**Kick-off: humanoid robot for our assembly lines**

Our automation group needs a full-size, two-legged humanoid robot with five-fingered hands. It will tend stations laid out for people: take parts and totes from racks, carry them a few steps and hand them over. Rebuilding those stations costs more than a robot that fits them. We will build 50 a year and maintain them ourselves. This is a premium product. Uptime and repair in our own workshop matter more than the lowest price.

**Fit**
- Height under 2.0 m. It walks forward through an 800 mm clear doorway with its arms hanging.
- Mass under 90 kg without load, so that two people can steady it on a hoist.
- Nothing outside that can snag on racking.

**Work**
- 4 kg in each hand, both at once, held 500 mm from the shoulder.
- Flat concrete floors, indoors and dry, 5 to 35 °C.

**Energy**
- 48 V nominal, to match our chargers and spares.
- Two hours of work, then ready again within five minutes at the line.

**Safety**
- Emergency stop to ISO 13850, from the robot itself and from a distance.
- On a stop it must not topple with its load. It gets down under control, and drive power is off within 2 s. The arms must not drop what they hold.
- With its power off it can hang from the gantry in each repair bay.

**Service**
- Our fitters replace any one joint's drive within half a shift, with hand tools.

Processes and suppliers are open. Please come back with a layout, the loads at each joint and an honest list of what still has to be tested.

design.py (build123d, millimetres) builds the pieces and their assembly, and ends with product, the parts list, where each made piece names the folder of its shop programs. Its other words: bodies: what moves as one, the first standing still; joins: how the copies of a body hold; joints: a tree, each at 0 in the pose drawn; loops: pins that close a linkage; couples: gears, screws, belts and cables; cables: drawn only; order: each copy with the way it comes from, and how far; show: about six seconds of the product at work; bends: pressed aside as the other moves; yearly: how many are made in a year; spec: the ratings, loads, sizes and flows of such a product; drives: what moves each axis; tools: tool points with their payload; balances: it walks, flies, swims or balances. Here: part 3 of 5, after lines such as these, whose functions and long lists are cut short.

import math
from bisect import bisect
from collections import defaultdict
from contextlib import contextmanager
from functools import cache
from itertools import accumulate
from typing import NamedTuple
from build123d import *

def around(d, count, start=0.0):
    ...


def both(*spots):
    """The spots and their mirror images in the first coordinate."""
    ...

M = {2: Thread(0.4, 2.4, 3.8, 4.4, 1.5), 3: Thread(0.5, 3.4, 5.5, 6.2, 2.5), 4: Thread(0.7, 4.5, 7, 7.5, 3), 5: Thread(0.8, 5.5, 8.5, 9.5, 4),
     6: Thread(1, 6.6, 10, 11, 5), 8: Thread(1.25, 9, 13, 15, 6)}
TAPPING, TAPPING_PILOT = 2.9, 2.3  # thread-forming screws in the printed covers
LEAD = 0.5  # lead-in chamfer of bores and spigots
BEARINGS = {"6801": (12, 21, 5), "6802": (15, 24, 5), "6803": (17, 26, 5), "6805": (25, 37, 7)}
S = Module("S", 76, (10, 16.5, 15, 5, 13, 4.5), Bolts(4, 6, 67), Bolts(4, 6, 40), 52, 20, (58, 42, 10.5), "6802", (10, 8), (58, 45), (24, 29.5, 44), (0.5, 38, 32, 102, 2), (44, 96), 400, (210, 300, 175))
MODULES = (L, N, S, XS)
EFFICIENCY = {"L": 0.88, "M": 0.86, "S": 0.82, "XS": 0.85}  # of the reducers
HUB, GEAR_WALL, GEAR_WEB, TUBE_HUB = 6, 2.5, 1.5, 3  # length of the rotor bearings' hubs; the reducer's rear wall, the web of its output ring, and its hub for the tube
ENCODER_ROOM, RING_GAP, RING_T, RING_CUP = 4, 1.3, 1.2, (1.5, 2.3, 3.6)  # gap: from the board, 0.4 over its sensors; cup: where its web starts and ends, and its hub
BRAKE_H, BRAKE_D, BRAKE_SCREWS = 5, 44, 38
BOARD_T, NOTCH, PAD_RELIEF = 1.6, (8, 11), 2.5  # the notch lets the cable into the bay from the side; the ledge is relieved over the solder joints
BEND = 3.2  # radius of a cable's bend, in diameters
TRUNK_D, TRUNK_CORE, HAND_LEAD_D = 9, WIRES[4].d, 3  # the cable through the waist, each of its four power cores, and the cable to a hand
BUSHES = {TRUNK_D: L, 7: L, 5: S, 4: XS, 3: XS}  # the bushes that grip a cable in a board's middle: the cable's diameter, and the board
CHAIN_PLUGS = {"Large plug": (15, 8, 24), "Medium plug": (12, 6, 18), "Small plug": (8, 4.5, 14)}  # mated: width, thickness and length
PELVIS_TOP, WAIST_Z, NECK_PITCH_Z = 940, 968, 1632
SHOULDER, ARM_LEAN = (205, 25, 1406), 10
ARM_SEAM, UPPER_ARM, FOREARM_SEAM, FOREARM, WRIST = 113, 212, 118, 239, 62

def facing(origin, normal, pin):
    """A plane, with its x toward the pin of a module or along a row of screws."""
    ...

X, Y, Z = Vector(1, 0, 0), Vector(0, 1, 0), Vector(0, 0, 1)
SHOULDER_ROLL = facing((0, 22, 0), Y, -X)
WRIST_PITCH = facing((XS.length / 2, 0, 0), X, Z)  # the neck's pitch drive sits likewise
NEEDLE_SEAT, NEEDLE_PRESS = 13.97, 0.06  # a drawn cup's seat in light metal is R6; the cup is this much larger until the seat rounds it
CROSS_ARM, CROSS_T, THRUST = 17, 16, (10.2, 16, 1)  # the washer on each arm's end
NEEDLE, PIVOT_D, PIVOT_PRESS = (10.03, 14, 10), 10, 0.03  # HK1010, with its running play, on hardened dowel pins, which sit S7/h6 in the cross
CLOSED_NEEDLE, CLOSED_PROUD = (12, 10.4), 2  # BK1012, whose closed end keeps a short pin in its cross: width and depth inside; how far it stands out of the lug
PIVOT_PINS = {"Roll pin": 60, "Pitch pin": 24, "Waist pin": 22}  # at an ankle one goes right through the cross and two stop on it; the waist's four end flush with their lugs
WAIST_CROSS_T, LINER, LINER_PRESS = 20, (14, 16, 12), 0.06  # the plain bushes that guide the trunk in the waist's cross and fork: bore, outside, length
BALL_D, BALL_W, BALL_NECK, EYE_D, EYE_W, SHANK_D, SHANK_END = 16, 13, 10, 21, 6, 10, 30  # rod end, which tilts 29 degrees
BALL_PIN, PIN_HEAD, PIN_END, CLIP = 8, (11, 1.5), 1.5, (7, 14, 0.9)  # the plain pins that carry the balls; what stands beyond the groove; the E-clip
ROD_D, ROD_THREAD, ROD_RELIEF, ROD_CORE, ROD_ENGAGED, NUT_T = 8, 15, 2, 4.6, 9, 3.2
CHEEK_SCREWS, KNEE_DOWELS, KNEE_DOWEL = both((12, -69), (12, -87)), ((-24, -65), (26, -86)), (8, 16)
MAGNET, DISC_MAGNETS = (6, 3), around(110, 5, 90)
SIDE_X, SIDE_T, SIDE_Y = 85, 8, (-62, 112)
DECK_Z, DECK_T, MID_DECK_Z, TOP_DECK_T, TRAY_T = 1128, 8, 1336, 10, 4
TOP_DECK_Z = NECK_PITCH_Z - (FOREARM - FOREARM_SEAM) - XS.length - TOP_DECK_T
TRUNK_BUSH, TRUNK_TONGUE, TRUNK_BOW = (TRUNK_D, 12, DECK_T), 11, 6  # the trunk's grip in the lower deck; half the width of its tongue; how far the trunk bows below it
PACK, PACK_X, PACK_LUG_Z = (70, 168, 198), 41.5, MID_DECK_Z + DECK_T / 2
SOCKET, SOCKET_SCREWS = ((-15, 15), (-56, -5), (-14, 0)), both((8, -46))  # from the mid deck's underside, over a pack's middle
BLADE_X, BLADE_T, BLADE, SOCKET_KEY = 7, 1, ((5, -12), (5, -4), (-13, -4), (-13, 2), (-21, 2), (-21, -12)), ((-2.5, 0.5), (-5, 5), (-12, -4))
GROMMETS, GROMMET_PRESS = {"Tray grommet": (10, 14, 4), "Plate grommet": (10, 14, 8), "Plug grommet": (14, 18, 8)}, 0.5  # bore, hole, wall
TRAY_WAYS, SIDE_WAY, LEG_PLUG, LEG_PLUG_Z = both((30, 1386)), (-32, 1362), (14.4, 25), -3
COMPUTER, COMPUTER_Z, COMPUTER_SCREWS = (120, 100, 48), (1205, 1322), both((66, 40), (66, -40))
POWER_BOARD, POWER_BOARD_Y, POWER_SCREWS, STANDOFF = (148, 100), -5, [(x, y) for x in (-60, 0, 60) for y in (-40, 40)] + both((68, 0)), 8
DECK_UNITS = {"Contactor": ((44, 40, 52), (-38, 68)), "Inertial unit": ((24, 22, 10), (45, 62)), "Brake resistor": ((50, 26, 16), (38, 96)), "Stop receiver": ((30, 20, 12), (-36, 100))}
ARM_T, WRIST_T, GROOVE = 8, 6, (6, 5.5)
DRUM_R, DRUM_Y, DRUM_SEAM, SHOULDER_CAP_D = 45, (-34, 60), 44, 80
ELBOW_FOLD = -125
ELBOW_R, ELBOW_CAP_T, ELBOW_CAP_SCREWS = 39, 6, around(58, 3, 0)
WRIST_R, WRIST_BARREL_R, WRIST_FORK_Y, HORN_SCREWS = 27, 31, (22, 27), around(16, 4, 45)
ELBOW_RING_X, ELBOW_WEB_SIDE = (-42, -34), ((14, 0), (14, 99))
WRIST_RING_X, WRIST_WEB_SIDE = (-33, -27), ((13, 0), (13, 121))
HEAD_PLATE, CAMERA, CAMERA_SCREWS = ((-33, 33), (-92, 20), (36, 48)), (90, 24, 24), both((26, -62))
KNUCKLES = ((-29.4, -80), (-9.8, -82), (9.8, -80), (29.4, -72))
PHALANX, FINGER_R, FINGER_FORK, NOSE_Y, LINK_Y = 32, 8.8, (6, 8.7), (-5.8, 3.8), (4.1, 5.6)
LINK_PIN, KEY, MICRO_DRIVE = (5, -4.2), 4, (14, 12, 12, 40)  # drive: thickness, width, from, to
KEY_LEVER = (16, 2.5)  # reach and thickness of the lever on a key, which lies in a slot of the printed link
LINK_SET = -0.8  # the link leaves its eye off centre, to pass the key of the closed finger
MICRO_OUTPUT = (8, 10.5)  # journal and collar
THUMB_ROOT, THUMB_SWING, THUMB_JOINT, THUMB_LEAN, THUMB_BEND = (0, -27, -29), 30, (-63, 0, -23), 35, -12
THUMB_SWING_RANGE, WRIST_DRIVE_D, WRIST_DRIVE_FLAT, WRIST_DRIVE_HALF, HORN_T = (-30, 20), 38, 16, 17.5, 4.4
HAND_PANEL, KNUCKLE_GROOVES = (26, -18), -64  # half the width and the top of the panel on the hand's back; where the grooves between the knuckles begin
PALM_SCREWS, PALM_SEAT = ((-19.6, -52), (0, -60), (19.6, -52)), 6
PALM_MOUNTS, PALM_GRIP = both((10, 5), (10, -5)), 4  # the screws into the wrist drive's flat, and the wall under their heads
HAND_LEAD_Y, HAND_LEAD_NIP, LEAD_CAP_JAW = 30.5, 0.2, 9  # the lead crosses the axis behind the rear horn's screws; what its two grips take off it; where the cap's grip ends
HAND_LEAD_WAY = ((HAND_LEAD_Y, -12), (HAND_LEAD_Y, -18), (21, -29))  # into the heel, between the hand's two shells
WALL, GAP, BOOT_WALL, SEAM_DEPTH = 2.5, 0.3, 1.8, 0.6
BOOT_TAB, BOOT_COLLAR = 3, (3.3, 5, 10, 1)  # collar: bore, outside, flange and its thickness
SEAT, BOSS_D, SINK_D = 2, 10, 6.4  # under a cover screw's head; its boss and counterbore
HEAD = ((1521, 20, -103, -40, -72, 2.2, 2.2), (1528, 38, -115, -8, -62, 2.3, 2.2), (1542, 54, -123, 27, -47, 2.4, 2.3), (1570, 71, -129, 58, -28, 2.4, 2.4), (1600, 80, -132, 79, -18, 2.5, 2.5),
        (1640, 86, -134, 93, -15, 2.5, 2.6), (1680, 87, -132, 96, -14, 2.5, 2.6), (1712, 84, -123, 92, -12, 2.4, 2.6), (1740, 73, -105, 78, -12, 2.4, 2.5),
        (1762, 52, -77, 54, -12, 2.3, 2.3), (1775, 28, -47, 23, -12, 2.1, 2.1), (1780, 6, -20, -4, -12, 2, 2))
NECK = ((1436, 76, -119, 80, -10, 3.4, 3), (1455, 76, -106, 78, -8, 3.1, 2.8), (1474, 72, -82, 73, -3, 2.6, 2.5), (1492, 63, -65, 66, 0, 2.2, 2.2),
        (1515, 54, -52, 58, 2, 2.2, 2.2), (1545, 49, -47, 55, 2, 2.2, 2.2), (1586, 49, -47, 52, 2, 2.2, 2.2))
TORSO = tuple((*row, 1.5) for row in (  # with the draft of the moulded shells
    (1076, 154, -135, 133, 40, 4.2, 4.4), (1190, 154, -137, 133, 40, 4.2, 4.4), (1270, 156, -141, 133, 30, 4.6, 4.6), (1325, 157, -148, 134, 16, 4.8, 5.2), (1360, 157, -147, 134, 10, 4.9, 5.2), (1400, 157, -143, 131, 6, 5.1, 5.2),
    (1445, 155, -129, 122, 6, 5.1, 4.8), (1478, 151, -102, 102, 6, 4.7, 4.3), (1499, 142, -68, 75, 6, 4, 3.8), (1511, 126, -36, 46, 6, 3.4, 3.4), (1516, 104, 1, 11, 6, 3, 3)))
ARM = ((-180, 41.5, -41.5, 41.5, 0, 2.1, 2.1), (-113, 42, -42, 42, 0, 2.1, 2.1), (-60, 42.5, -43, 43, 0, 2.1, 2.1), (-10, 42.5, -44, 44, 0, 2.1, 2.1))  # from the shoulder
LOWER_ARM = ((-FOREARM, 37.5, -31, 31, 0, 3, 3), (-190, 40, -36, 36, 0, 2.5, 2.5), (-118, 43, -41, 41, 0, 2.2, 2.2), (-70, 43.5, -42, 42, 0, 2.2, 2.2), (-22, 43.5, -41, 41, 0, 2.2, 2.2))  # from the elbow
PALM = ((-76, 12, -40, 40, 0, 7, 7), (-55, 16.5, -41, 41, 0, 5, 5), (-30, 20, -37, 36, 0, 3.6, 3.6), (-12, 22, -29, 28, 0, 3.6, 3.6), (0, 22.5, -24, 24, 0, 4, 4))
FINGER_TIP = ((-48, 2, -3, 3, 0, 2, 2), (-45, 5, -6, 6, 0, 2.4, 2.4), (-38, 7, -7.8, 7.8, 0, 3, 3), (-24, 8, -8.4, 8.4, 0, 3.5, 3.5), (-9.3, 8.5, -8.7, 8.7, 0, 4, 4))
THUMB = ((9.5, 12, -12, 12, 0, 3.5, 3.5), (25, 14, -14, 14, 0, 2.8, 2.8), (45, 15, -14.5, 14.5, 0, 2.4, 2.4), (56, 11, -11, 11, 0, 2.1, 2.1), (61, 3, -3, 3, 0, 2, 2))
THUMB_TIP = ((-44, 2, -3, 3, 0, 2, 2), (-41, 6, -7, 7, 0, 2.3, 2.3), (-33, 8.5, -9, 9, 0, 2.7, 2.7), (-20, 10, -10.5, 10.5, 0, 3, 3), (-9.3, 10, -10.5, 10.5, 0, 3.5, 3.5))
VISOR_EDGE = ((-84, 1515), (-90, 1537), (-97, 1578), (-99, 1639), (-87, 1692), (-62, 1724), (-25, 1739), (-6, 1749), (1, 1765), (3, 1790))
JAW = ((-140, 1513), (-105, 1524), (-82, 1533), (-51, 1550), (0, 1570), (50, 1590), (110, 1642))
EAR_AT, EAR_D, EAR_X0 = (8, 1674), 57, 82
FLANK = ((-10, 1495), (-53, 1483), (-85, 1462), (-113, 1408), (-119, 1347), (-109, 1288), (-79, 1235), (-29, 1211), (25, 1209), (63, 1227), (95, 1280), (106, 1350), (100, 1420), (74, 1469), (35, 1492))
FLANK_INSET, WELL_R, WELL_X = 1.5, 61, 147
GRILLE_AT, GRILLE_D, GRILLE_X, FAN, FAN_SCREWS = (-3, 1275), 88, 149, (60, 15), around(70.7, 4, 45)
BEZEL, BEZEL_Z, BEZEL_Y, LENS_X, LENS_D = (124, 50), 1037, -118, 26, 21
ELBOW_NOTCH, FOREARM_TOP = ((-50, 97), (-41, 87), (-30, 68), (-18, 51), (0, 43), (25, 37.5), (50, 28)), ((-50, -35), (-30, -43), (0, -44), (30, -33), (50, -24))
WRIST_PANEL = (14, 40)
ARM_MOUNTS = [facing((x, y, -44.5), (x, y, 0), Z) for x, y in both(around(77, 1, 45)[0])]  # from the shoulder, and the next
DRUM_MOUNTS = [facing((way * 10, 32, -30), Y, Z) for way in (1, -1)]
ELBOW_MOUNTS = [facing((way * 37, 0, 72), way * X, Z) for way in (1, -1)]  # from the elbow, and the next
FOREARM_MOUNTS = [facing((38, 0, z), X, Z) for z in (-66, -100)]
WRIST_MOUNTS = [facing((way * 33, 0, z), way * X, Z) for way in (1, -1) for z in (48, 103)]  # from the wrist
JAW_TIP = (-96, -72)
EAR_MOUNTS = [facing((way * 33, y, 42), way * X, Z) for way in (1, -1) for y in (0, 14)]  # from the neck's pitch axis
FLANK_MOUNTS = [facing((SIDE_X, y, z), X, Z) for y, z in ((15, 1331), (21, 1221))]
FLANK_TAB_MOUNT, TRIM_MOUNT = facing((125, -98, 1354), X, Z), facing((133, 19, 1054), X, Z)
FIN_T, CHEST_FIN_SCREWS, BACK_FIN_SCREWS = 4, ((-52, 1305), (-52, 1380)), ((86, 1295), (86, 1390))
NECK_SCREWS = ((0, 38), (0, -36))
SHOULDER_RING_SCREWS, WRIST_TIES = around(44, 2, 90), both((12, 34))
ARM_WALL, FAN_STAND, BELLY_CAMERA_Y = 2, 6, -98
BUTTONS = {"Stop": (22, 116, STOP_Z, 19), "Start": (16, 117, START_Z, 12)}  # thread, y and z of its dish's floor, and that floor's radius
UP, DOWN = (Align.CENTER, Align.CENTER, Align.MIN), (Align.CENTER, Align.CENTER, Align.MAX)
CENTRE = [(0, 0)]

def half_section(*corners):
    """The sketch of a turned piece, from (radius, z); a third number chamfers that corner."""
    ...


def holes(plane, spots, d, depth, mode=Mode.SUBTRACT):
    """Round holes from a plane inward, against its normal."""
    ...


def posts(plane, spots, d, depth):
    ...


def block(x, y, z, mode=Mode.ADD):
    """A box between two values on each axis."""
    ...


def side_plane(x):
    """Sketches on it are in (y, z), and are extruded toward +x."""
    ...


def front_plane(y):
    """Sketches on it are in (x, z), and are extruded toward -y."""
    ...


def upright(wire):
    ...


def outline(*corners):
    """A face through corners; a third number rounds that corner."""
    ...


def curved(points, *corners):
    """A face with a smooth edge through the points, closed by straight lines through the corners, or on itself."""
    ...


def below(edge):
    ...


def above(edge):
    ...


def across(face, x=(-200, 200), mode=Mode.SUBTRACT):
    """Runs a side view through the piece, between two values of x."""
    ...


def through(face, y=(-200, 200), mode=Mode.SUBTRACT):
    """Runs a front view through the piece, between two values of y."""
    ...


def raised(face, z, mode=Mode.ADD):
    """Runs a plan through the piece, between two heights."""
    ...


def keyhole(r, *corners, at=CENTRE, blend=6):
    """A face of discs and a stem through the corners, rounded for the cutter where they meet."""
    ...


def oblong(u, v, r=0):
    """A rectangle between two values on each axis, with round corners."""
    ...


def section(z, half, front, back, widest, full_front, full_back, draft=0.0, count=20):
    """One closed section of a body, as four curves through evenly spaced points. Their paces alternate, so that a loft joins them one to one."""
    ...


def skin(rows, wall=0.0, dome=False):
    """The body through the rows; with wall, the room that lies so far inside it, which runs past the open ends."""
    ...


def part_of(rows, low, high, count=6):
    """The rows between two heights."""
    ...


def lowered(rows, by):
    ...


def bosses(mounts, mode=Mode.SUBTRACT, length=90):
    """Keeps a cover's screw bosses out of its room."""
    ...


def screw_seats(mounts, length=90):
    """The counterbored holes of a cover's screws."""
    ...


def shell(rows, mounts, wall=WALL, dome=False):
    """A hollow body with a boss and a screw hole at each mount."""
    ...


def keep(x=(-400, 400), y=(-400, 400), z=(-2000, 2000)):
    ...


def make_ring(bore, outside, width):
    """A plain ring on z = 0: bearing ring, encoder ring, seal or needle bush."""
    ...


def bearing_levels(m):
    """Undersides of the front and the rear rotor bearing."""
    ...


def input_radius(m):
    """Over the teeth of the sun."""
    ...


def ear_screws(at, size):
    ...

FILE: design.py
@cache
def make_flank_panel():
    """Black, with the shoulder's well and the seat of the grille."""
    mounts, well = FLANK_MOUNTS + [FLANK_TAB_MOUNT], SHOULDER[1:]
    middle = Vector(sum(y for y, _ in FLANK), sum(z for _, z in FLANK)) / len(FLANK)
    edge = [tuple(Vector(p) - (Vector(p) - middle).normalized() * 0.5)[:2] for p in FLANK]
    with BuildPart() as room:
        with Locations((-FLANK_INSET, 0, 0)):
            add(skin(TORSO, WALL, True))
        bosses(mounts)
        holes(side_plane(170), [well], 2 * (WELL_R + WALL), 170 - WELL_X + WALL)
        holes(side_plane(170), [GRILLE_AT], GRILLE_D + 5, 170 - GRILLE_X + 2)
    with BuildPart() as panel:
        with Locations((-FLANK_INSET, 0, 0)):
            add(skin(TORSO))
        across(curved(edge), (SIDE_X - 5, 200), Mode.INTERSECT)
        add(room.part, mode=Mode.SUBTRACT)
        holes(side_plane(170), [well], 2 * WELL_R, 170 - WELL_X)
        holes(side_plane(170), [well], S.d + 2, 40)
        holes(side_plane(170), [GRILLE_AT], GRILLE_D + GAP, 170 - GRILLE_X)
        holes(side_plane(170), [GRILLE_AT], GRILLE_D - 4, 40)
        screw_seats(mounts)
        holes(side_plane(170), CHEST_FIN_SCREWS + BACK_FIN_SCREWS, SINK_D, 70)  # for the driver, so that chest and back come off with the arms on
    return panel.part


def make_grille():
    """A round grid; the fan is screwed to its back."""
    t, pitch = 4.5, 8.5
    cells = [(i * pitch, k * pitch) for i in range(-4, 5) for k in range(-4, 5) if math.hypot(i, k) < 4.2 and not abs(i) == abs(k) == 3]
    with BuildPart() as grille:
        revolve(half_section((0, 0), (GRILLE_D / 2, 0), (GRILLE_D / 2, t, 0.8), (GRILLE_D / 2 - 4, t), (GRILLE_D / 2 - 5, t - 1), (0, t - 1)), Axis.Z)
        with BuildSketch():
            with Locations(cells):
                Rectangle(6.3, 6.3)
        extrude(amount=t, mode=Mode.SUBTRACT)
        posts(Plane.XY, FAN_SCREWS, 6.5, FAN_STAND)
        holes(Plane.XY.offset(2), FAN_SCREWS, TAPPING_PILOT, FAN_STAND + 2)
    return grille.part


def make_neck_cover():
    """A soft boot, which the chin presses in over the last 12 degrees of a nod."""
    deck = TOP_DECK_Z + TOP_DECK_T
    with BuildPart() as room:
        add(skin(NECK, BOOT_WALL))
        for _, y in NECK_SCREWS:
            block((-6, 6), (y - math.copysign(5, y), math.copysign(150, y)), (deck, deck + BOOT_TAB), Mode.SUBTRACT)
    with BuildPart() as cover:
        add(skin(NECK))
        add(room.part, mode=Mode.SUBTRACT)
        block((-100, 100), (-50, 74), (1400, deck), Mode.SUBTRACT)
        holes(Plane.XY.offset(deck + BOOT_TAB), NECK_SCREWS, BOOT_COLLAR[1], BOOT_TAB)
    return cover.part


def visor_side(gap=0.0):
    edge = [(y + gap, z - gap) for y, z in VISOR_EDGE]
    return curved(edge, (-200, edge[-1][1]), (-200, edge[0][1]))


def make_head_shell():
    """From the neck's pitch axis."""
    rows, y, z = lowered(HEAD, NECK_PITCH_Z), EAR_AT[0], EAR_AT[1] - NECK_PITCH_Z
    with BuildPart() as room:
        add(skin(rows, WALL, True))
        block((-100, 100), (-150, 100), (-150, JAW_TIP[1]), Mode.SUBTRACT)
        add(skin(rows, 2 * WALL, True))  # the jaws' tips are twice as thick
        bosses(EAR_MOUNTS)
        for way in (1, -1):
            holes(facing((way * 100, y, z), way * X, Z), CENTRE, EAR_D + 4, 100 - EAR_X0 + 2)
    with BuildPart() as head:
        add(skin(rows))
        add(room.part, mode=Mode.SUBTRACT)
        across(Pos(0, -NECK_PITCH_Z) * visor_side(0.05))
        across(Pos(0, -NECK_PITCH_Z) * below(JAW))
        for way in (1, -1):
            holes(facing((way * 100, y, z), way * X, Z), CENTRE, EAR_D, 100 - EAR_X0)
        screw_seats(EAR_MOUNTS)
        keep(z=(JAW_TIP[0], 200))  # blunt, as a sintered point would break off
    return head.part


def make_visor():
    rows = lowered(HEAD, NECK_PITCH_Z)
    with BuildPart() as visor:
        add(skin(rows))
        add(skin(rows, WALL, True), mode=Mode.SUBTRACT)
        across(Pos(0, -NECK_PITCH_Z) * visor_side(), mode=Mode.INTERSECT)
        across(Pos(0, -NECK_PITCH_Z) * below(JAW))
    return visor.part


def domed_cap(d, rim, crown):
    """A low round cap on z = 0."""
    with BuildPart() as cap:
        with BuildSketch(Plane.XZ):
            with BuildLine():
                Polyline((0, crown), (0, 0), (d / 2, 0), (d / 2, rim))
                TangentArc((0, crown), (d / 2, rim), tangent=(1, 0))
            make_face()
        revolve(axis=Axis.Z)
    return cap.part


def make_ear():
    return domed_cap(EAR_D - 2, 1.2, 4)


# ---------------------------------------------------------------- Arms: covers


def make_shoulder_ring():
    """Round the front of the shoulder's drum; it stays with the yoke."""
    front, back = SHOULDER_ROLL.origin.Y - S.length - ARM_T, DRUM_Y[0] - 0.8
    deep = back - front
    with BuildPart() as ring:
        revolve(half_section((0, 3.5), (SHOULDER_CAP_D / 2 + GAP, 3.5), (SHOULDER_CAP_D / 2 + GAP, 6), (DRUM_R, 6, 2.5), (DRUM_R, -deep), (DRUM_R - WALL, -deep), (DRUM_R - WALL, 0), (0, 0)), Axis.Z)
        block((-60, -25), (-27.5, 27.5), (-deep, 0), Mode.SUBTRACT)
        screw_seats([Plane((*spot, -0.4)) for spot in SHOULDER_RING_SCREWS])
    return ring.part


def make_shoulder_cap():
    return domed_cap(SHOULDER_CAP_D, 2, 4.5)

def make_shoulder_drum():
    """From the shoulder's centre."""
    front, back = DRUM_Y
    with BuildPart() as room:
        posts(front_plane(front), CENTRE, 2 * (DRUM_R - WALL), back - front - WALL)
        fillet(room.edges().sort_by(Axis.Y)[-1], 8)
        bosses(DRUM_MOUNTS)
    with BuildPart() as drum:
        posts(front_plane(front), CENTRE, 2 * DRUM_R, back - front)
        fillet(drum.edges().sort_by(Axis.Y)[-1], 10)
        add(room.part, mode=Mode.SUBTRACT)
        with Locations(front_plane(DRUM_SEAM)):
            Torus(DRUM_R, SEAM_DEPTH, mode=Mode.SUBTRACT)
        block((-23, 23), (front, 32), (-60, -20), Mode.SUBTRACT)
        block((-23, 23), (front, 41), (-60, -38), Mode.SUBTRACT)
        screw_seats(DRUM_MOUNTS)
    return drum.part


@cache
def make_upper_arm_cover():
    with BuildPart() as cover:
        add(shell(part_of(ARM, 0.5 - ARM_SEAM, ARM[-1][0]), ARM_MOUNTS, ARM_WALL))
        holes(front_plane(-60), CENTRE, 2 * (DRUM_R + GAP), 120)
        keep(z=(-200, -25))
        across(oblong((-21, 21), (-54, 0), 9), (-60, -30))  # on the inner side, so that the arm swings in past the yoke
    return cover.part


@cache
def make_elbow_cover():
    """From the elbow's axis, with the notch that the forearm folds into."""
    with BuildPart() as cover:
        add(shell(lowered(part_of(ARM, -UPPER_ARM + 24, -ARM_SEAM - 0.5), -UPPER_ARM), ELBOW_MOUNTS, ARM_WALL))
        across(below(ELBOW_NOTCH))
        across(oblong((-15, 15), (0, 59), 2), (-60, -30))  # on the inner side, for the link's neck
    return cover.part


def make_elbow_guard():
    """The black scoop behind the notch, in which the folded forearm lies. Its flange is glued to the inside of the cover."""
    rows = lowered(part_of(ARM, -UPPER_ARM + 24, -ARM_SEAM - 0.5), -UPPER_ARM)
    folded = lambda end, more: Rot(ELBOW_FOLD, 0, 0) * skin(part_of(LOWER_ARM, end, -22), -more)
    with BuildPart() as behind:
        add(skin(rows, ARM_WALL + 1.7))
        across(below(ELBOW_NOTCH), mode=Mode.ADD)
        add(folded(-135, 3), mode=Mode.SUBTRACT)
    with BuildPart() as guard:
        add(skin(rows, ARM_WALL + 0.1))
        add(folded(-130, 9), mode=Mode.INTERSECT)
        add(behind.part, mode=Mode.SUBTRACT)
        add(folded(-140, 1.2), mode=Mode.SUBTRACT)
        keep(x=(-33, 33), y=(-100, -ELBOW_WEB_SIDE[0][0] - 1), z=(ELBOW_R + 6, 100))
    return guard.part


@cache
def make_forearm_cover():
    with BuildPart() as cover:
        add(shell(part_of(LOWER_ARM, 0.5 - FOREARM_SEAM, LOWER_ARM[-1][0]), FOREARM_MOUNTS, ARM_WALL))
        across(above(FOREARM_TOP))
    return cover.part


@cache
def wrist_shell():
    """From the wrist's axis: the lower forearm, which ends in the barrel round the wrist's drive."""
    rows, r = lowered(part_of(LOWER_ARM, -FOREARM + 4, -FOREARM_SEAM - 0.5), -FOREARM), WRIST_BARREL_R
    inner, outer = WRIST_RING_X[0], WRIST_PITCH.origin.X - 0.5
    with BuildPart() as room:
        add(skin(rows, ARM_WALL))
        bosses(WRIST_MOUNTS)
        for x, z in WRIST_TIES:
            holes(facing((x, 60, z), Y, Z), CENTRE, 9, 120)
    with BuildPart() as cover:
        add(skin(rows))
        across(keyhole(r, (-r, 0), (r, 0), (r - 3, 9), (-r + 3, 9)), (inner, outer), Mode.ADD)
        add(room.part, mode=Mode.SUBTRACT)
        holes(side_plane(60), CENTRE, 2 * (r - ARM_WALL - 0.5), 120)
        across(keyhole(r + 1, (-50, -40), (50, -40), (50, 14), (-50, 14)), (outer, 60))
        across(keyhole(r + 1, (-50, -40), (50, -40), (50, 4), (-50, 4)), (-60, inner))
        screw_seats(WRIST_MOUNTS)
    return cover.part


def wrist_rear(gap):
    """Where the rear half lies: its panel reaches forward on the outer side, and that of the front half back on the inner."""
    reach, low = WRIST_PANEL
    with BuildPart() as zone:
        block((-60, 60), (gap, 60), (-60, 200))
        across(oblong((gap - reach, 40), (low + gap, 200), 9), (26, 60), Mode.ADD)
        across(oblong((-40, gap + reach), (low - gap, 200), 9), (-60, -26))
    return zone.part


@cache
def make_wrist_front():
    with BuildPart() as cover:
        add(wrist_shell())
        add(wrist_rear(0), mode=Mode.SUBTRACT)
        holes(facing((0, 0, 0), Y, -X), WRIST_TIES, TAPPING_PILOT, 9)
    return cover.part


@cache
def make_wrist_back():
    with BuildPart() as cover:
        add(wrist_shell())
        add(wrist_rear(0.1), mode=Mode.INTERSECT)
        screw_seats([facing((x, 0.1, z), Y, Z) for x, z in WRIST_TIES])
    return cover.part


def make_wrist_cap():
    """Over the screws of the wrist's yoke, and over the ring on the other side."""
    r = WRIST_R
    with BuildPart() as cap:
        revolve(half_section((0, 6.5), (11, 6.5), (11.5, 6), (12, 6.5), (r, 6, 2.5), (r, 0), (r - 5, 0), (r - 5, 4.2), (0, 4.2)), Axis.Z)
    return cap.part


def horn_cap_section(room):
    return half_section((0, room + 1.5), (13, room + 1.5, 1.6), (13, 0), (11.2, 0), (11.2, room), (0, room))


def make_horn_cap():
    with BuildPart() as cap:
        revolve(horn_cap_section(1.9), Axis.Z)
    return cap.part


def make_lead_cap():
    """Over the rear horn's screws and the hand's lead. It grips the lead on the side of -y, and is open toward the hand as far as that swings"""
    room, slit = HAND_LEAD_Y - WRIST_FORK_Y[1] + HAND_LEAD_D / 2 + 0.2, (HAND_LEAD_D - HAND_LEAD_NIP) / 2
    with BuildPart() as cap:
        revolve(horn_cap_section(room), Axis.Z)
        block((-4, 4), (-12, -LEAD_CAP_JAW), (0, room))
        block((-slit, slit), (-20, 0), (0, room), Mode.SUBTRACT)
        raised(outline((0, -HAND_LEAD_D), *both((20, 20 - HAND_LEAD_D))), (0, room), Mode.SUBTRACT)
    return cap.part


# ---------------------------------------------------------------- Hands


def finger_frames():
    return [Pos(0, y, z) for y, z in KNUCKLES]


def thumb_drive_place():
    return Pos(*THUMB_ROOT) * Rot(-90, 0, 0)


def drive_pocket(place):
    """Room for a finger's drive, whose nose stands out of it."""
    thick, wide, start, end = MICRO_DRIVE
    with Locations(place * Pos(0, 0, start - 0.1)):
        Box(thick + 0.2, wide + 0.2, end - start + 0.2, align=UP, mode=Mode.SUBTRACT)
    with Locations(place):
        Box(thick + 0.4, 2 * FINGER_FORK[0] + 0.2, start, align=UP, mode=Mode.SUBTRACT)


def wrist_drive_section(play=0.0):
    """Round, with two flats that pass its torque on to the hand's shells."""
    with BuildSketch() as case:
        Circle(WRIST_DRIVE_D / 2 + play)
        Rectangle(2 * WRIST_DRIVE_FLAT, 2 * WRIST_DRIVE_D, mode=Mode.INTERSECT)
    return case.face()


def lead_channel():
    """The side view of the lead's way through the heel."""
    with BuildSketch() as channel:
        with BuildLine() as way:
            FilletPolyline(*HAND_LEAD_WAY, radius=BEND * HAND_LEAD_D)
        SlotArc(way.wire(), HAND_LEAD_D + 0.2)
    return channel.face()


@cache
def hand_body():
    r, half, slit = PALM[-1][1], WRIST_FORK_Y[0] - 0.5, (HAND_LEAD_D - HAND_LEAD_NIP) / 2
    with BuildPart() as hand:
        add(skin(PALM))
        posts(front_plane(-half), CENTRE, 2 * r - 1, 2 * half)
        for way in (1, -1):
            through(keyhole(15, (-40, -4), (40, -4), (40, 40), (-40, 40)), (way * half, way * 50))
        through(wrist_drive_section(0.1), (-WRIST_DRIVE_HALF - 0.1, WRIST_DRIVE_HALF + 0.1))
        holes(front_plane(-30), CENTRE, 26, 60)
        across(lead_channel(), (-slit, slit))  # the two shells clamp the lead between them
        for (y, z), place in zip(KNUCKLES, finger_frames()):
            block((-30, 30), (y - 9.8 - 5 * (y < -20), y + 9.8 + 5 * (y > 20)), (z - 20, z + FINGER_R + 0.7), Mode.SUBTRACT)
            drive_pocket(place)
        _, y, z = THUMB_ROOT
        block((-40, FINGER_R + 0.7), (-60, y + FINGER_R + 0.7), (z - FINGER_FORK[1] - 0.5, z + FINGER_FORK[1] + 0.5), Mode.SUBTRACT)
        drive_pocket(thumb_drive_place())
    return hand.part


def wrist_drive_mounts():
    return [facing((SEAT - PALM_GRIP - WRIST_DRIVE_FLAT, y, z), -X, Z) for y, z in PALM_MOUNTS]


@cache
def make_palm():
    with BuildPart() as palm:
        add(hand_body())
        keep(x=(-50, 0))
        screw_seats([facing((-PALM_SEAT, y, z), -X, Z) for y, z in PALM_SCREWS] + wrist_drive_mounts())
        holes(side_plane(0), PALM_SCREWS, M[3].clear, PALM_SEAT)
    return palm.part


@cache
def make_hand_back():
    half, top = HAND_PANEL
    with BuildPart() as seams:
        across(oblong((-half, half), (-100, top), 10) - oblong((1 - half, half - 1), (-99, top - 1), 9), (5, 30), Mode.ADD)
        for (y, _), (other, _) in zip(KNUCKLES, KNUCKLES[1:]):
            across(oblong(((y + other) / 2 - 1, (y + other) / 2 + 1), (-90, KNUCKLE_GROOVES), 0.9), (5, 30), Mode.ADD)
        add(skin(PALM, SEAM_DEPTH), mode=Mode.SUBTRACT)
    with BuildPart() as back:
        add(hand_body())
        keep(x=(0, 50))
        add(seams.part, mode=Mode.SUBTRACT)
        block((0, 12), (-26, 26), (-46, -21), Mode.SUBTRACT)  # room for the hand's controller and the leads
        block((0, 12), (14, 21), (-29, -17), Mode.SUBTRACT)
        holes(facing((0, 0, 0), -X, Y), [(y, -z) for y, z in PALM_SCREWS], TAPPING_PILOT, 9)
    return back.part


def fork_cheeks(face):
    for way in (1, -1):
        through(face, [way * y for y in FINGER_FORK], Mode.ADD)


def key_hole(place=Location(), lever=True):
    """Along y, with the slot for the key's lever on the side of -y."""
    reach, thick = KEY_LEVER
    with Locations(place):
        Box(KEY + 0.1, 24, KEY + 0.1, mode=Mode.SUBTRACT)
    if lever:
        with Locations(place * Pos(0, 0.2 + thick - FINGER_FORK[1], 0)):
            Box(KEY + 0.1, 6, reach + 0.2, align=(Align.CENTER, Align.MAX, Align.MAX), mode=Mode.SUBTRACT)


def make_phalanx():
    """A finger's first link: a fork at each end, and a slot for the link that curls the tip."""
    r, half = FINGER_R, FINGER_FORK[1]
    with BuildPart() as phalanx:
        through(keyhole(r, (-r, 0), (-r, -PHALANX), (r, -PHALANX), (r, 0), at=[(0, 0), (0, -PHALANX)]), (-half, half), Mode.ADD)
        fillet(phalanx.edges().filter_by(Plane.XZ), 1.4)
        for z in (0, -PHALANX):
            block((-20, 20), (-FINGER_FORK[0], FINGER_FORK[0]), (z - r - 0.3, z + r + 0.3), Mode.SUBTRACT)
        block((-20, r - 1.6), (NOSE_Y[1], FINGER_FORK[0]), (-PHALANX, 0), Mode.SUBTRACT)
        key_hole()
        holes(front_plane(-half), [(0, -PHALANX)], 2.05, 2 * half)
    return phalanx.part


def make_fingertip():
    """From its joint. The finger's last two links are one piece"""
    x, z = LINK_PIN
    with BuildPart() as tip:
        add(skin(FINGER_TIP))
        through(keyhole(FINGER_R - 0.4, (-6, 0), (-6, -12), (6, -12), (6, 0), blend=1), NOSE_Y, Mode.ADD)
        holes(front_plane(-10), CENTRE, 2.2, 20)
        holes(front_plane(-10), [(-x, z)], 2.05, 20)
        raised(upright(section(0, 12, -12, 12, 0, 4, 4)) - upright(section(0, 7.4, -7.8, 7.8, 0, 3.5, 3.5)), (-24.5, -23.5), Mode.SUBTRACT)
    return tip.part


def link_length():
    return math.hypot(2 * LINK_PIN[0], PHALANX)


def make_finger_link():
    """Curls the tip as the finger closes"""
    ends = [(0, 0), (link_length(), 0)]
    with BuildPart() as link:
        raised(keyhole(2.3, (0, LINK_SET - 1.2), (ends[1][0], -1.2), (ends[1][0], 1.2), (0, LINK_SET + 1.2), at=ends, blend=1), (0, LINK_Y[1] - LINK_Y[0]))
        holes(Plane.XY.offset(2), ends, 2.15, 2)
    return link.part


def make_finger_key():
    """The square pin through a drive's output, with a lever that spreads the torque in the nylon. It lies flat, its lever toward +x"""
    (reach, thick), end, half = KEY_LEVER, FINGER_FORK[1] - 0.2, KEY / 2
    with BuildPart() as key:
        raised(outline((-half, -end), (reach, -end), (reach, thick - end), (half, thick - end), (half, end), (-half, end)), (0, KEY))
    return key.part


def thumb_key_place():
    return Rot(-90, 0, 0) * Rot(0, 90, 0)


def thumb_joint_place():
    return Pos(*THUMB_JOINT) * Rot(0, THUMB_LEAN, 0)


def make_thumb():
    """The thumb's first link, from the axis on which it swings; it holds the drive of its tip."""
    r, half = FINGER_R, FINGER_FORK[1]
    with BuildPart() as thumb:
        raised(keyhole(r, (0, -r), (0, r), (-42, r), (-42, -r)), (-half, half))
        fillet(thumb.edges().filter_by(Plane.XY), 2.2)
        with Locations(thumb_joint_place()):
            add(skin(THUMB))
        block((-r - 1.2, 20), (-20, 20), (-FINGER_FORK[0], FINGER_FORK[0]), Mode.SUBTRACT)
        key_hole(thumb_key_place())
        with Locations(thumb_joint_place()):
            Box(MICRO_DRIVE[0] + 0.2, MICRO_DRIVE[1] + 0.2, MICRO_DRIVE[3] + 0.1, align=UP, mode=Mode.SUBTRACT)
        holes(facing((-r, 0, -5), X, Z), CENTRE, 3.5, 36)  # way for the leads
    return thumb.part


def make_thumb_tip():
    with BuildPart() as tip:
        add(skin(THUMB_TIP))
        fork_cheeks(keyhole(FINGER_R, (-7, 0), (-7, -12), (7, -12), (7, 0), blend=1))
        key_hole()
    return tip.part


# ---------------------------------------------------------------- Bought units


def make_micro_drive():
    """Worm gearmotor with encoder; the stud beside its output anchors a finger's link."""
    thick, wide, start, end = MICRO_DRIVE
    with BuildPart() as case:
        through(keyhole(8, (-thick / 2, 0), (thick / 2, 0), (thick / 2, start), (-thick / 2, start), blend=1), NOSE_Y, Mode.ADD)
        block((-thick / 2, thick / 2), (-wide / 2, wide / 2), (start, end))
        posts(front_plane(NOSE_Y[1]), [LINK_PIN], 2, FINGER_FORK[0] - 0.2 - NOSE_Y[1])
        holes(front_plane(-10), CENTRE, MICRO_OUTPUT[0] + 0.06, 20)
        holes(front_plane(-3.05), CENTRE, MICRO_OUTPUT[1] + 0.1, 4.1)
    return case.part


def make_micro_output():
    with BuildPart() as output:
        posts(front_plane(NOSE_Y[0]), CENTRE, MICRO_OUTPUT[0], NOSE_Y[1] - NOSE_Y[0])
        posts(front_plane(-3), CENTRE, MICRO_OUTPUT[1], 4)
        key_hole(lever=False)
    return output.part


def make_wrist_drive():
    with BuildPart() as case:
        through(wrist_drive_section(), (-WRIST_DRIVE_HALF, WRIST_DRIVE_HALF), Mode.ADD)
        holes(front_plane(-WRIST_DRIVE_HALF), CENTRE, 10.06, 2 * WRIST_DRIVE_HALF)
        holes(facing((-WRIST_DRIVE_FLAT, 0, 0), -X, Y), PALM_MOUNTS, 3, 9)
    return case.part


def make_wrist_horns():
    half = WRIST_FORK_Y[0]
    with BuildPart() as horns:
        posts(front_plane(-half), CENTRE, 10, 2 * half)
        for way in (1, -1):
            face = facing((0, way * half, 0), way * Y, X)
            posts(face, CENTRE, 24, HORN_T)
            holes(face, HORN_SCREWS, 3, HORN_T)
    return horns.part


def make_pin(d, length):
    with BuildPart() as pin:
        revolve(half_section((0, 0), (d / 2, 0, 0.2), (d / 2, length, 0.2), (0, length)), Axis.Z)
    return pin.part


def make_pivot_pin(length):
    """ISO 8735, with a thread to draw it by."""
    with BuildPart() as pin:
        revolve(half_section((0, 0), (PIVOT_D / 2, 0, 0.8), (PIVOT_D / 2, length, 0.3), (0, length)), Axis.Z)
        holes(Plane.XY.offset(length), CENTRE, 6, 10)
    return pin.part


def make_closed_needle_bush():
    """On its open end."""
    width, depth = CLOSED_NEEDLE
    with BuildPart() as bush:
        bore, r = NEEDLE[0] / 2, (NEEDLE_SEAT + NEEDLE_PRESS) / 2
        revolve(half_section((bore, 0), (r, 0), (r, width, LEAD), (0, width), (0, depth), (bore, depth)), Axis.Z)
    return bush.part


def make_clip():
    """DIN 6799, open toward +x."""
    with BuildPart() as clip:
        add(make_ring(*CLIP))
        block((0, CLIP[1]), (-3, 3), (0, CLIP[2]), Mode.SUBTRACT)
    return clip.part


def make_lock_nut():
    """ISO 4035 M6."""
    with BuildPart() as nut:
        with BuildSketch():
            RegularPolygon(5, 6, major_radius=False)
            Circle(3, mode=Mode.SUBTRACT)
        extrude(amount=NUT_T)
    return nut.part


def make_magnet():
    with BuildPart() as magnet:
        Cylinder(MAGNET[0] / 2, MAGNET[1], align=UP)
    return magnet.part


def make_grommet(bore, outside, length, rim=2):
    """Its flange lies on z = 0. It is drawn as sold, a little larger than its hole."""
    r, flange = (outside + GROMMET_PRESS) / 2, outside / 2 + rim
    with BuildPart() as grommet:
        revolve(half_section((bore / 2, 1.5, 0.6), (flange, 1.5, 0.6), (flange, 0), (r, 0), (r, -length, 0.5), (bore / 2, -length, 0.5)), Axis.Z)
    return grommet.part


def make_cable_bush(d):
    return make_grommet(d, BUSHES[d].tube[0], BOARD_T, 1)


def make_trunk_liner():
    """Drawn as sold, a little larger than its seat."""
    bore, outside, length = LINER[0] / 2, (LINER[1] + LINER_PRESS) / 2, LINER[2]
    with BuildPart() as liner:
        revolve(half_section((bore, 0, 0.3), (outside, 0, 0.3), (outside, length, 0.3), (bore, length, 0.3)), Axis.Z)
    return liner.part


def make_chain_plug(name):
    """Along z: the plug, and the socket that reaches over it."""
    wide, thick, length = CHAIN_PLUGS[name]
    with BuildPart() as plug:
        raised(oblong((-wide / 2 + 0.5, wide / 2 - 0.5), (-thick / 2 + 0.5, thick / 2 - 0.5), 1), (-length / 2, 0))
        raised(oblong((-wide / 2, wide / 2), (-thick / 2, thick / 2), 1.5), (-length / 6, length / 2))
    return plug.part


def make_boot_collar():
    """Takes a screw's force past the soft tab"""
    bore, outside, flange, t = BOOT_COLLAR
    with BuildPart() as collar:
        revolve(half_section((bore / 2, t), (flange / 2, t), (flange / 2, 0), (outside / 2, 0), (outside / 2, -BOOT_TAB), (bore / 2, -BOOT_TAB)), Axis.Z)
    return collar.part


def make_leg_plug():
    d, length = LEG_PLUG
    with BuildPart() as plug:
        revolve(half_section((0, 0), (d / 2, 0, 1), (d / 2, -length, 1), (0, -length)), Axis.Z)
    return plug.part


def pack_blades(play, mode):
    """In the socket's coordinates."""
    for x in (BLADE_X, -BLADE_X):
        across(outline(*BLADE), (x - BLADE_T / 2 - play, x + BLADE_T / 2 + play), mode)


def make_pack_blade():
    """One pole of a socket, with the tag for its lead."""
    with BuildPart() as blade:
        across(outline(*BLADE), (-BLADE_T / 2, BLADE_T / 2), Mode.ADD)
    return blade.part


def make_pack_socket():
    """Hangs under the mid deck; the pack slides on to its blades."""
    with BuildPart() as socket:
        block(*SOCKET)
        block(*SOCKET_KEY)
        pack_blades(0, Mode.SUBTRACT)
        holes(Plane.XY, SOCKET_SCREWS, 3, 7)
    return socket.part


def make_rod_ball():
    """The ball of a rod end, with its necks, about z."""
    with BuildPart() as ball:
        Sphere(BALL_D / 2)
        Cylinder(BALL_D, BALL_W, mode=Mode.INTERSECT)
        Cylinder(BALL_NECK / 2, BALL_W)
        Cylinder(BALL_PIN / 2, BALL_W, mode=Mode.SUBTRACT)
    return ball.part


def make_rod_end():
    """Its eye lies about z, and its shank along x."""
    with BuildPart() as end:
        Cylinder(EYE_D / 2, EYE_W)
        posts(facing((SHANK_END, 0, 0), X, Z), CENTRE, SHANK_D, SHANK_END - 15)
        posts(facing((16, 0, 0), X, Z), CENTRE, EYE_W - 0.2, 7)
        Sphere(BALL_D / 2 + 0.03, mode=Mode.SUBTRACT)
        holes(facing((SHANK_END, 0, 0), X, Z), CENTRE, 6, ROD_ENGAGED + 3)
    return end.part


def make_battery_pack():
    """From the middle of its lower rear edge; a handle, a lug for its screw, and on top a channel that ends in its contacts."""
    wide, deep, high = PACK
    with BuildPart() as channel:
        block(*((a - 0.4, b + 0.4) for a, b in SOCKET))
        block(*((a - 0.6, b + 0.6) for a, b in SOCKET_KEY))
        for x in (BLADE_X, -BLADE_X):  # spring contacts, as they lie on the blades
            block((x - BLADE_T / 2 - 0.01, x + BLADE_T / 2 + 0.01), (SOCKET[1][1], BLADE[0][0] + 1), (BLADE[0][1] - 0.6, BLADE[1][1] + 0.6))
    with BuildPart() as pack:
        through(oblong((-wide / 2, wide / 2), (0, high), 5), (-deep, 0), Mode.ADD)
        through(oblong((-10, 10), (high - 12, PACK_LUG_Z - DECK_Z - DECK_T + 6), 3), (0, 3), Mode.ADD)
        across(oblong((-4, 14), (60, 150), 4), (-7, 7), Mode.ADD)
        across(oblong((0, 9), (68, 142), 2), (-7, 7))
        holes(facing((0, 3, PACK_LUG_Z - DECK_Z - DECK_T), Y, X), CENTRE, M[4].clear, 3)
        add(Pos(0, -SIDE_Y[1], MID_DECK_Z - DECK_Z - DECK_T) * channel.part, mode=Mode.SUBTRACT)
    return pack.part


def make_computer():
    """Fanless, with cooling fins and a flange."""
    wide, high, deep = COMPUTER
    with BuildPart() as computer:
        raised(oblong((-wide / 2 - 12, wide / 2 + 12), (-high / 2, high / 2), 4), (0, 2))
        raised(oblong((-wide / 2, wide / 2), (-high / 2, high / 2), 4), (0, deep))
        with Locations([(x, 0, deep) for x in range(-48, 49, 8)]):
            Box(5, high, 14, align=DOWN, mode=Mode.SUBTRACT)
        holes(Plane.XY.offset(2), COMPUTER_SCREWS, M[4].clear, 2)
    return computer.part


def make_eared_box(length, width, high, corner):
    """A small unit with an ear for a screw at each end."""
    with BuildPart() as unit:
        raised(oblong((-length / 2, length / 2), (-width / 2, width / 2), corner), (0, high))
        raised(oblong((-length / 2 - 9, length / 2 + 9), (-5, 5), 3), (0, 2))
        holes(Plane.XY.offset(2), ear_screws((0, 0), length), M[3].clear, 2)
    return unit.part


def make_deck_unit(name, corner=2):
    return make_eared_box(*DECK_UNITS[name][0], corner)


def make_belly_camera():
    """Stereo camera, which looks along -z."""
    with BuildPart() as camera:
        add(make_eared_box(*CAMERA, 8))
        posts(Plane.XY, both((LENS_X, 0)), LENS_D, BELLY_CAMERA_Y - BEZEL_Y - 6)
    return camera.part


def make_head_camera():
    """Depth camera, on the head's plate."""
    wide, high, deep = CAMERA
    front = HEAD_PLATE[1][0]
    with BuildPart() as camera:
        through(oblong((-wide / 2, wide / 2), (0, high), 8), (front, front + deep), Mode.ADD)
        raised(oblong((-32, 32), (front + 2, CAMERA_SCREWS[0][1] + 6), 3), (0, 2))
        holes(Plane.XY.offset(2), CAMERA_SCREWS, M[3].clear, 2)
        holes(front_plane(front), both((LENS_X, high / 2)) + [(0, high / 2)], 12, 1)
    return camera.part


def make_fan():
    size, deep = FAN
    with BuildPart() as fan:
        raised(oblong((-size / 2, size / 2), (-size / 2, size / 2), 6), (0, deep))
        holes(Plane.XY.offset(deep), CENTRE, size - 3, deep)
        posts(Plane.XY.offset(deep - 1), CENTRE, 26, deep - 2)
        with PolarLocations(20.5, 7), Locations(Pos(0, 0, deep / 2) * Rot(40, 0, 0)):
            Box(17, 1, deep - 2)
        holes(Plane.XY.offset(deep), FAN_SCREWS, M[3].clear, deep)
    return fan.part


def make_stop_button():
    """22 mm panel mount; z = 0 on the panel's face."""
    with BuildPart() as button:
        revolve(half_section((0, 20), (18, 20, 4), (18, 12), (9, 12), (9, 6), (14, 6), (14, 0), (11, 0), (11, -30, 1), (0, -30)), Axis.Z)
    return button.part


def make_start_button():
    """16 mm panel mount; z = 0 on the panel's face."""
    with BuildPart() as button:
        revolve(half_section((0, 2.5), (6, 2.5, 0.3), (6, 2), (9, 2, 1), (9, 0), (8, 0), (8, -22, 1), (0, -22)), Axis.Z)
    return button.part


def make_button_nut(name):
    r = BUTTONS[name][0] / 2
    with BuildPart() as nut:
        with BuildSketch():
            RegularPolygon(r + 2.5, 6, major_radius=False)
            Circle(r, mode=Mode.SUBTRACT)
        extrude(amount=5)
    return nut.part

def make_standoff():
    with BuildPart() as spacer:
        add(make_ring(3.2, 6, STANDOFF))
    return spacer.part


def make_hand_controller():
    with BuildPart() as board:
        Box(3, 34, 20)
    return board.part


# ---------------------------------------------------------------- Where each copy sits, what it moves with, and when it goes in

places, bodies, pieces = defaultdict(list), defaultdict(list, pelvis=[]), {}
joins, joints, couples, loops, drives, cables, tools = [], [], [], [], [], [], []
modules, plugs, order = {}, {}, []
benches = [order]


class Frame(NamedTuple):
    """A frame on the left of the robot; with side -1 all that it gives is mirrored to the right."""
    at: Location = Location()
    side: int = 1

    def __mul__(self, step):
        return Frame(self.at * (step.location if isinstance(step, Plane) else step), self.side)

    def point(self, x=0.0, y=0.0, z=0.0):
        p = (self.at * Pos(x, y, z)).position
        return [round(v, 5) for v in (self.side * p.X, p.Y, p.Z)]

    def way(self, x, y, z):
        return [round(b - a, 5) for a, b in zip(self.point(), self.point(x, y, z))]

    def axis(self, x, y, z):
        return [self.side * v for v in self.way(x, y, z)]

    def place(self, even="y"):
        """The place of a piece that is symmetric in that coordinate of its own, or that has a mirrored twin."""
        turn = lambda name: 1000 * (self.side if even == name else 1)
        return Plane(self.point(), self.way(turn("x"), 0, 0), self.way(0, 0, turn("z"))).location

    def unmirrored(self):
        return Frame(self.place())


def made(name, material, finish, **more):
    pieces[name] = {"folder": name.lower().replace(" ", "_"), "material": material, "finish": finish, **more}
    return name


def bought(name, sold_as, finish=None, material=None, grams=None, **more):
    known = {"finish": finish, "material": material, "grams": grams}
    pieces[name] = {"bought": sold_as, **{key: value for key, value in known.items() if value}, **more}
    return name


def threads(plane, spots, size, depth):
    """The tapped holes of a bought part."""
    ends = lambda spot, z: [round(v, 3) for v in plane.from_local_coords((*spot, z))]
    return [{"male": False, "d": size, "pitch": M[size].pitch, "from": ends(spot, 0), "to": ends(spot, -depth)} for spot in spots]


def copy(piece, body, frame, even="y"):
    places[piece].append(frame.place(even))
    bodies[body].append(name := f"{piece}-{len(places[piece])}")
    return name


def step(names, frame, way, travel):
    """One step of the assembly: from a way, or along a list of moves."""
    benches[-1].append({"put": names, **({"path": [frame.way(*move) for move in way]} if isinstance(way, list) else {"from": frame.way(*way), "travel": travel})})


def put(piece, body, frame, way=(0, 0, 1), travel=40, even="y"):
    step([name := copy(piece, body, frame, even)], frame, way, travel)
    return name


def join(a, b, how):
    joins.append([a, b, how])


def tape(cap, seat):
    join(cap, seat, "glue")


@contextmanager
def aside(name, frame, way, travel=40):
    """What is put within this is built on a bench first, and then goes in as one."""
    benches.append([])
    yield
    steps = benches.pop()
    benches[-1].append({"group": name, "steps": steps})
    step(["@" + name], frame, way, travel)


def screws(body, frame, spots, size, length, kind="ISO4762"):
    """Screws with their heads on the frame's xy plane."""
    title = {"ISO4762": "Screw M", "ISO7380": "Button screw M", "TAPPING": "Tapping screw "}[kind]
    piece = bought(f"{title}{size}x{length}", f"{kind} {'M' * (kind != 'TAPPING')}{size}x{length}", "blackened steel")
    step([copy(piece, body, frame * Pos(*spot)) for spot in spots], frame, (0, 0, 1), length + 6)


def stock_length(most):
    return max(n for n in (4, 5, 6, 8, 10, 12, 14, 16, 18, 20, 22, 25, 28, 30, 35, 40, 45, 50, 55, 60, 65, 70, 75, 80, 85, 90, 95, 100) if n <= most)


def hinge(name, on, moves, frame, axis, span=None, **more):
    joints.append({"name": name, "type": "hinge", "on": on, "moves": moves, "at": frame.point(), "axis": frame.axis(*axis), **({"range": list(span)} if span else {}), **more})


def ball_bearing(name, outer_body, inner_body, frame, way):
    outer = copy(bought(f"Bearing {name} outer", f"BEARING {name}"), outer_body, frame)
    inner = copy(bought(f"Bearing {name} inner", f"BEARING {name}"), inner_body, frame)
    step([outer, inner], frame, way, 30)
    return outer, inner


def list_module(m):
    """Enters the pieces of one size of module."""
    n, (bearing_g, gear_g, motor_g), (rated, peak) = m.name, m.grams, (torque / m.ratio / EFFICIENCY[m.name] for torque in m.torque)
    motor = f"frameless motor {m.stator[0]} x {m.stack[2] - 1:g} with thermistor, 48 V, {rated:.2f} N m rated, {peak:.2f} N m peak"
    gear = f"stepped-planet planetary reducer unit with crossed-roller output, {m.ratio:g}:1, {m.d} x {-m.levels[1]:g}, {m.torque[0]} N m rated, {m.torque[1]} N m peak"
    made(f"Housing {n}", "aluminium 7075-T6", BLACK)
    made(f"Module cover {n}", "aluminium 6061-T6", BLACK)
    made(f"Rotor shaft {n}", "alloy steel 42CrMo4", "steel")
    made(f"Cable tube {n}", "stainless steel 304", "stainless steel")
    made(f"Driver board {m.board}", "FR4", "green")
    bought(f"Stator {n}", motor, "copper", "steel", round(0.72 * motor_g))
    bought(f"Rotor {n}", motor, "steel", "steel", round(0.28 * motor_g))
    bought(f"Reducer ring {n}", gear, "blackened steel", "steel", round(0.5 * gear_g))
    bought(f"Reducer output {n}", gear, "steel", "steel", round(0.48 * gear_g))
    bought(f"Reducer input {n}", gear, "steel", "steel", round(6e-3 * math.pi * (input_radius(m) ** 2 - BEARINGS[m.bearing][0] ** 2 / 4) * (m.stack[1] - GEAR_WEB - 3.5)))
    bought(f"Output bearing outer {n}", gear, "blackened steel", "steel", round(0.5 * bearing_g))
    bought(f"Output bearing inner {n}", gear, "steel", "steel", round(0.5 * bearing_g), threads=threads(Plane.XY, m.out.spots, m.out.size, m.stack[0]))
    bought(f"Output seal {n}", f"lip seal {m.race - 4} x {m.race} x 1.8", "black rubber", "rubber NBR", 1)
    bought(f"Motor encoder {n}", f"multipole magnetic encoder ring {m.rings[1]:g} x {m.rings[2]:g} on a steel cup, bore {BEARINGS[m.bearing][0]}", "dark grey plastic", "steel", round(m.rings[2] ** 2 / 150))
    bought(f"Output encoder {n}", f"multipole magnetic encoder ring {m.tube[0]} x {m.rings[0]:g}, with master and nonius track", "dark grey plastic", "ferrite", 3)


def module(m, name, on, moves, case, span, through=None, brake=False, out=None, front_mounted=False, travel=12):
    """Builds a joint module on the bench, with its leads, and bolts it to its link. Its joint turns about the frame's z; without a span it swings a crank.
    through: the diameter of the cable in its tube."""
    n, rotor_body, back = m.name, f"{name} rotor", m.levels[3]
    fixed, turning = (moves, on) if front_mounted else (on, moves)
    f, o, behind = case.unmirrored(), (out or case).unmirrored(), (0, 0, -1)
    front_z, rear_z = bearing_levels(m)
    with aside(f"{name} module", f, behind if front_mounted else (0, 0, 1), travel):
        housing = put(f"Housing {n}", fixed, f)
        join(stator := put(f"Stator {n}", fixed, f), housing, "glue")
        with aside(f"{name} rotor set", f, (0, 0, 1), 60):
            shaft = put(f"Rotor shaft {n}", rotor_body, f)
            join(rotor := put(f"Rotor {n}", rotor_body, f), shaft, "glue")
            rear = ball_bearing(m.bearing, fixed, rotor_body, f * Pos(0, 0, rear_z), behind)
            front = ball_bearing(m.bearing, fixed, rotor_body, f * Pos(0, 0, front_z), (0, 0, 1))
        ring, sun, carrier = copy(f"Reducer ring {n}", fixed, f), copy(f"Reducer input {n}", rotor_body, f), copy(f"Reducer output {n}", turning, o)
        step([ring, sun, carrier, outer := copy(f"Output bearing outer {n}", fixed, f), copy(f"Output bearing inner {n}", turning, o)], f, (0, 0, 1), 30)
        for a, b in ((rear[0], housing), (front[0], ring), (rear[1], shaft), (front[1], shaft), (sun, shaft)):
            join(a, b, "glue")  # retaining compound
        join(tube := put(f"Cable tube {n}", turning, o, behind, 60), carrier, "glue")
        join(put(f"Output seal {n}", fixed, f, travel=10), outer, "press")
        if brake:
            sold_as = "spring-applied brake 24 V 4 W, 0.8 N m"
            coil = copy(bought("Brake", sold_as, "blackened steel", "steel", 38), fixed, f * Pos(0, 0, back))
            disc = copy(bought("Brake disc", sold_as, "steel", "steel", 4), rotor_body, f * Pos(0, 0, back - 4.1))
            step([coil, disc], f, behind, 30)
            join(disc, shaft, "glue")  # only its hub is bonded, on a flat; the friction disc floats on the hub
            screws(fixed, f * Pos(0, 0, back - 3) * Rot(180, 0, 0), around(BRAKE_SCREWS, 2, 90), 2, 6)
        join(put(f"Motor encoder {n}", rotor_body, f * Pos(0, 0, m.board_z + RING_GAP), behind, 25), shaft, "glue")
        join(put(f"Output encoder {n}", turning, o * Pos(0, 0, m.board_z + RING_GAP), behind, 25), tube, "glue")
        board = f * Pos(0, 0, m.board_z) * Rot(180, 0, 0)
        driver = put(f"Driver board {m.board}", fixed, board, travel=20)
        if through:
            join(put(f"Cable bush {through}", fixed, board * Pos(0, 0, BOARD_T), travel=8), driver, "press")
        screws(fixed, board * Pos(0, 0, BOARD_T), m.board_screws, 2, 6)
        put(f"Module cover {n}", fixed, f, behind, 15)
        screws(fixed, f * Pos(0, 0, -m.keeper_seat), m.keepers, m.case.size, m.keeper_length)
    if not front_mounted:
        screws(fixed, f * Pos(0, 0, -1 - m.case.size), m.case.spots, m.case.size, stock_length(m.length + 7 - m.case.size))
    hinge(name, on, moves, case, (0, 0, 1), span)
    hinge(rotor_body, fixed, rotor_body, case, (0, 0, 1))
    couples.append({"follows": rotor_body, "drive": name, "ratio": -m.ratio if front_mounted else m.ratio, "between": [sun, carrier], "unit": True})
    if span:
        drives.append({"joint": name, "by": [stator, rotor], "rated": m.torque[0], "peak": m.torque[1], "speed": m.speed, "brake": brake})
    modules[name] = (m, fixed, turning, case)
    return [stator, rotor]


def bolt_on(m, body, frame, thick):
    """The screws of a link on a module's output."""
    screws(body, frame * Pos(0, 0, thick), m.out.spots, m.out.size, stock_length(thick + m.stack[0] - 1))


BLACK, SILVER, BRIGHT, DARK = "#1c1c1e anodised aluminium", "#a4a5a3 paint", "aluminium", "#242424 paint"
for size in MODULES:
    list_module(size)
for title in ("Hip yoke", "Hip link", "Thigh frame", "Shin frame", "Ankle crank", "Waist crank", "Ankle base", "Foot plate", "Pelvis", "Pelvis plate", "Waist fork", "Waist plate", "Shoulder yoke", "Shoulder link",
              "Upper arm link", "Elbow link", "Forearm link"):
    made(title, "aluminium 7075-T6", BLACK)
for title in ("Roll plate", "Lower deck", "Side plate", "Mid deck", "Top deck", "Head frame"):
    made(title, "aluminium 6061-T6", BLACK)
for title in ("Waist yoke", "Wrist yoke", "Knee disc", "Elbow cap"):
    made(title, "aluminium 7075-T6" if "yoke" in title else "aluminium 6061-T6", BRIGHT)
for title in ("Computer tray", "Shin strap"):
    made(title, "aluminium 5052-H32", BRIGHT)
for title in ("Cross", "Waist cross", "Long ankle rod", "Short ankle rod", "Waist rod"):
    made(title, "alloy steel 42CrMo4", "blackened steel")
for title in ("Ankle crank pin", "Waist crank pin", "Ear pin"):
    made(title, "alloy steel 42CrMo4", "steel")
for title in ("Hip disc", "Roll cover", "Thigh front", "Thigh back", "Shin front", "Shin back", "Shoe", "Neckline front", "Neckline back", "Battery door", "Head shell", "Shoulder ring", "Shoulder drum",
              "Wrist cap", "Horn cap", "Lead cap", "Phalanx", "Fingertip", "Thumb", "Thumb tip"):
    made(title, "PA12", SILVER)
for title in ("Pelvis lid", "Underside front", "Underside back", "Belly front", "Belly back", "Shoulder cap", "Elbow guard"):
    made(title, "PA12", DARK)
for hand in ("left", "right"):
    for title in ("Knee arm", "Knee cheek"):
        made(f"{title} {hand}", "aluminium 7075-T6", BLACK)
    for title in ("Thigh cover", "Side trim", "Upper arm cover", "Elbow cover", "Forearm cover", "Wrist front", "Wrist back", "Palm", "Hand back"):
        made(f"{title} {hand}", "PA12", SILVER)
    for title in ("Flank panel", "Knee collar", "Chest bracket", "Back bracket"):
        made(f"{title} {hand}", "PA12", DARK)
made("Neck cover", "rubber EPDM", "black rubber")
made("Grille", "PA12", "#3c3c3c paint")
made("Ear", "PA12", "#7d7e7c paint")
made("Chest", "PC-ABS", SILVER)
made("Back shell", "PC-ABS", SILVER)
made("Visor", "PC", "#0c0c0e plastic")
made("Tread", "rubber", "black rubber")
made("Heel", "rubber", "black rubber")
made("Finger link", "stainless steel 304", "stainless steel")
made("Finger key", "stainless steel 420", "stainless steel")
made("Power board", "FR4", "green")

MICRO = "micro servo motor with worm gear and encoder, 12 V 6 W, 0.6 N m rated, 1.2 N m peak"
WRIST_UNIT = "strain wave servo actuator 38 mm with two horns, 48 V, 11 N m peak"
PACK_SOCKET = "keyed blade socket for a slide-in battery pack, 2 x 70 A"
ROD_END = "rod end with 8 bore, M6 female, high misalignment"
bought("Needle bush", "drawn cup needle bearing HK1010", "steel", "steel", 4)
bought("Closed needle bush", "drawn cup needle bearing with closed end BK1012", "steel", "steel", 5)
for title, length in PIVOT_PINS.items():
    bought(title, f"hardened and ground dowel pin with drawing thread, ISO 8735 {PIVOT_D} h6 x {length}, 60 HRC", "steel", "steel", round(0.55 * length))
bought("Thrust washer", "bronze and PTFE thrust washer {:.0f} x {} x {}".format(*THRUST), "brass", "phosphor bronze", 1)
bought("Clip", f"DIN6799 {CLIP[0]}", "blackened steel")
bought("Rod end", ROD_END, "steel", "steel", 15, threads=threads(facing((SHANK_END, 0, 0), X, Z), CENTRE, 6, ROD_ENGAGED + 3))
bought("Rod ball", ROD_END, "steel", "steel", 11)
bought("Finger drive", MICRO, "#2b2b2b plastic", "steel", 22)
bought("Finger drive output", MICRO, "brass", "brass", 2)
bought("Wrist drive", WRIST_UNIT, BLACK, "aluminium", 135, threads=threads(facing((-WRIST_DRIVE_FLAT, 0, 0), -X, Y), PALM_MOUNTS, 3, 9))
bought("Wrist horns", WRIST_UNIT, "steel", "steel", 35, threads=[t for way in (1, -1) for t in threads(facing((0, way * WRIST_FORK_Y[0], 0), way * Y, X), HORN_SCREWS, 3, HORN_T)])
bought("Hand controller", "six-channel motor controller with CAN, 48 V to 12 V 3 A", "green", "FR4", 6)
bought("Joint pin", "ISO2338 2x16")
bought("Link pin", "ISO2338 2x10")
bought("Knee dowel", "ISO2338 {}x{}".format(*KNEE_DOWEL))
bought("Magnet", "MAGNET {}x{}".format(*MAGNET))
bought("Lock nut", "ISO4035 M6", "blackened steel")
bought("Pack blade", PACK_SOCKET, "brass", "brass C260", 2)
bought("Pack socket", PACK_SOCKET, "black plastic", "PA6-GF30", 18, threads=threads(Plane.XY, SOCKET_SCREWS, 3, 7))
bought("Leg plug", "keyed round plug and socket, mated, 2 x 40 A and 2 signal pins", "black plastic", "PA6-GF30", 14)
for title, amps, grams in zip(CHAIN_PLUGS, (40, 20, 5), (7, 3, 1)):
    bought(title, f"keyed, latching flat plug and socket, mated, 2 x {amps} A and 2 signal pins", "black plastic", "PA6-GF30", grams)
for d, size in BUSHES.items():
    bought(f"Cable bush {d}", f"rubber strain relief bush {d} x {size.tube[0]} x {BOARD_T}", "black rubber", "rubber EPDM", 1)
bought("Trunk bush", "rubber strain relief bush {} x {} x {}".format(*TRUNK_BUSH), "black rubber", "rubber EPDM", 1)
bought("Trunk liner", "polymer plain bush {} x {} x {}".format(*LINER), "dark grey plastic", "acetal (POM)", 1)
for title, (bore, outside, length) in GROMMETS.items():
    bought(title, f"rubber grommet {bore} x {outside} x {length}", "black rubber", "rubber EPDM", 1)
bought("Battery pack", "lithium-ion battery pack 48 V 520 Wh 60 A with protection circuit, fuse and thermistor", "#2b2b2b plastic", "PC-ABS V0", 3300)
bought("Computer", "fanless embedded computer with six CAN ports, 12 V 40 W", BLACK, "aluminium", 750)
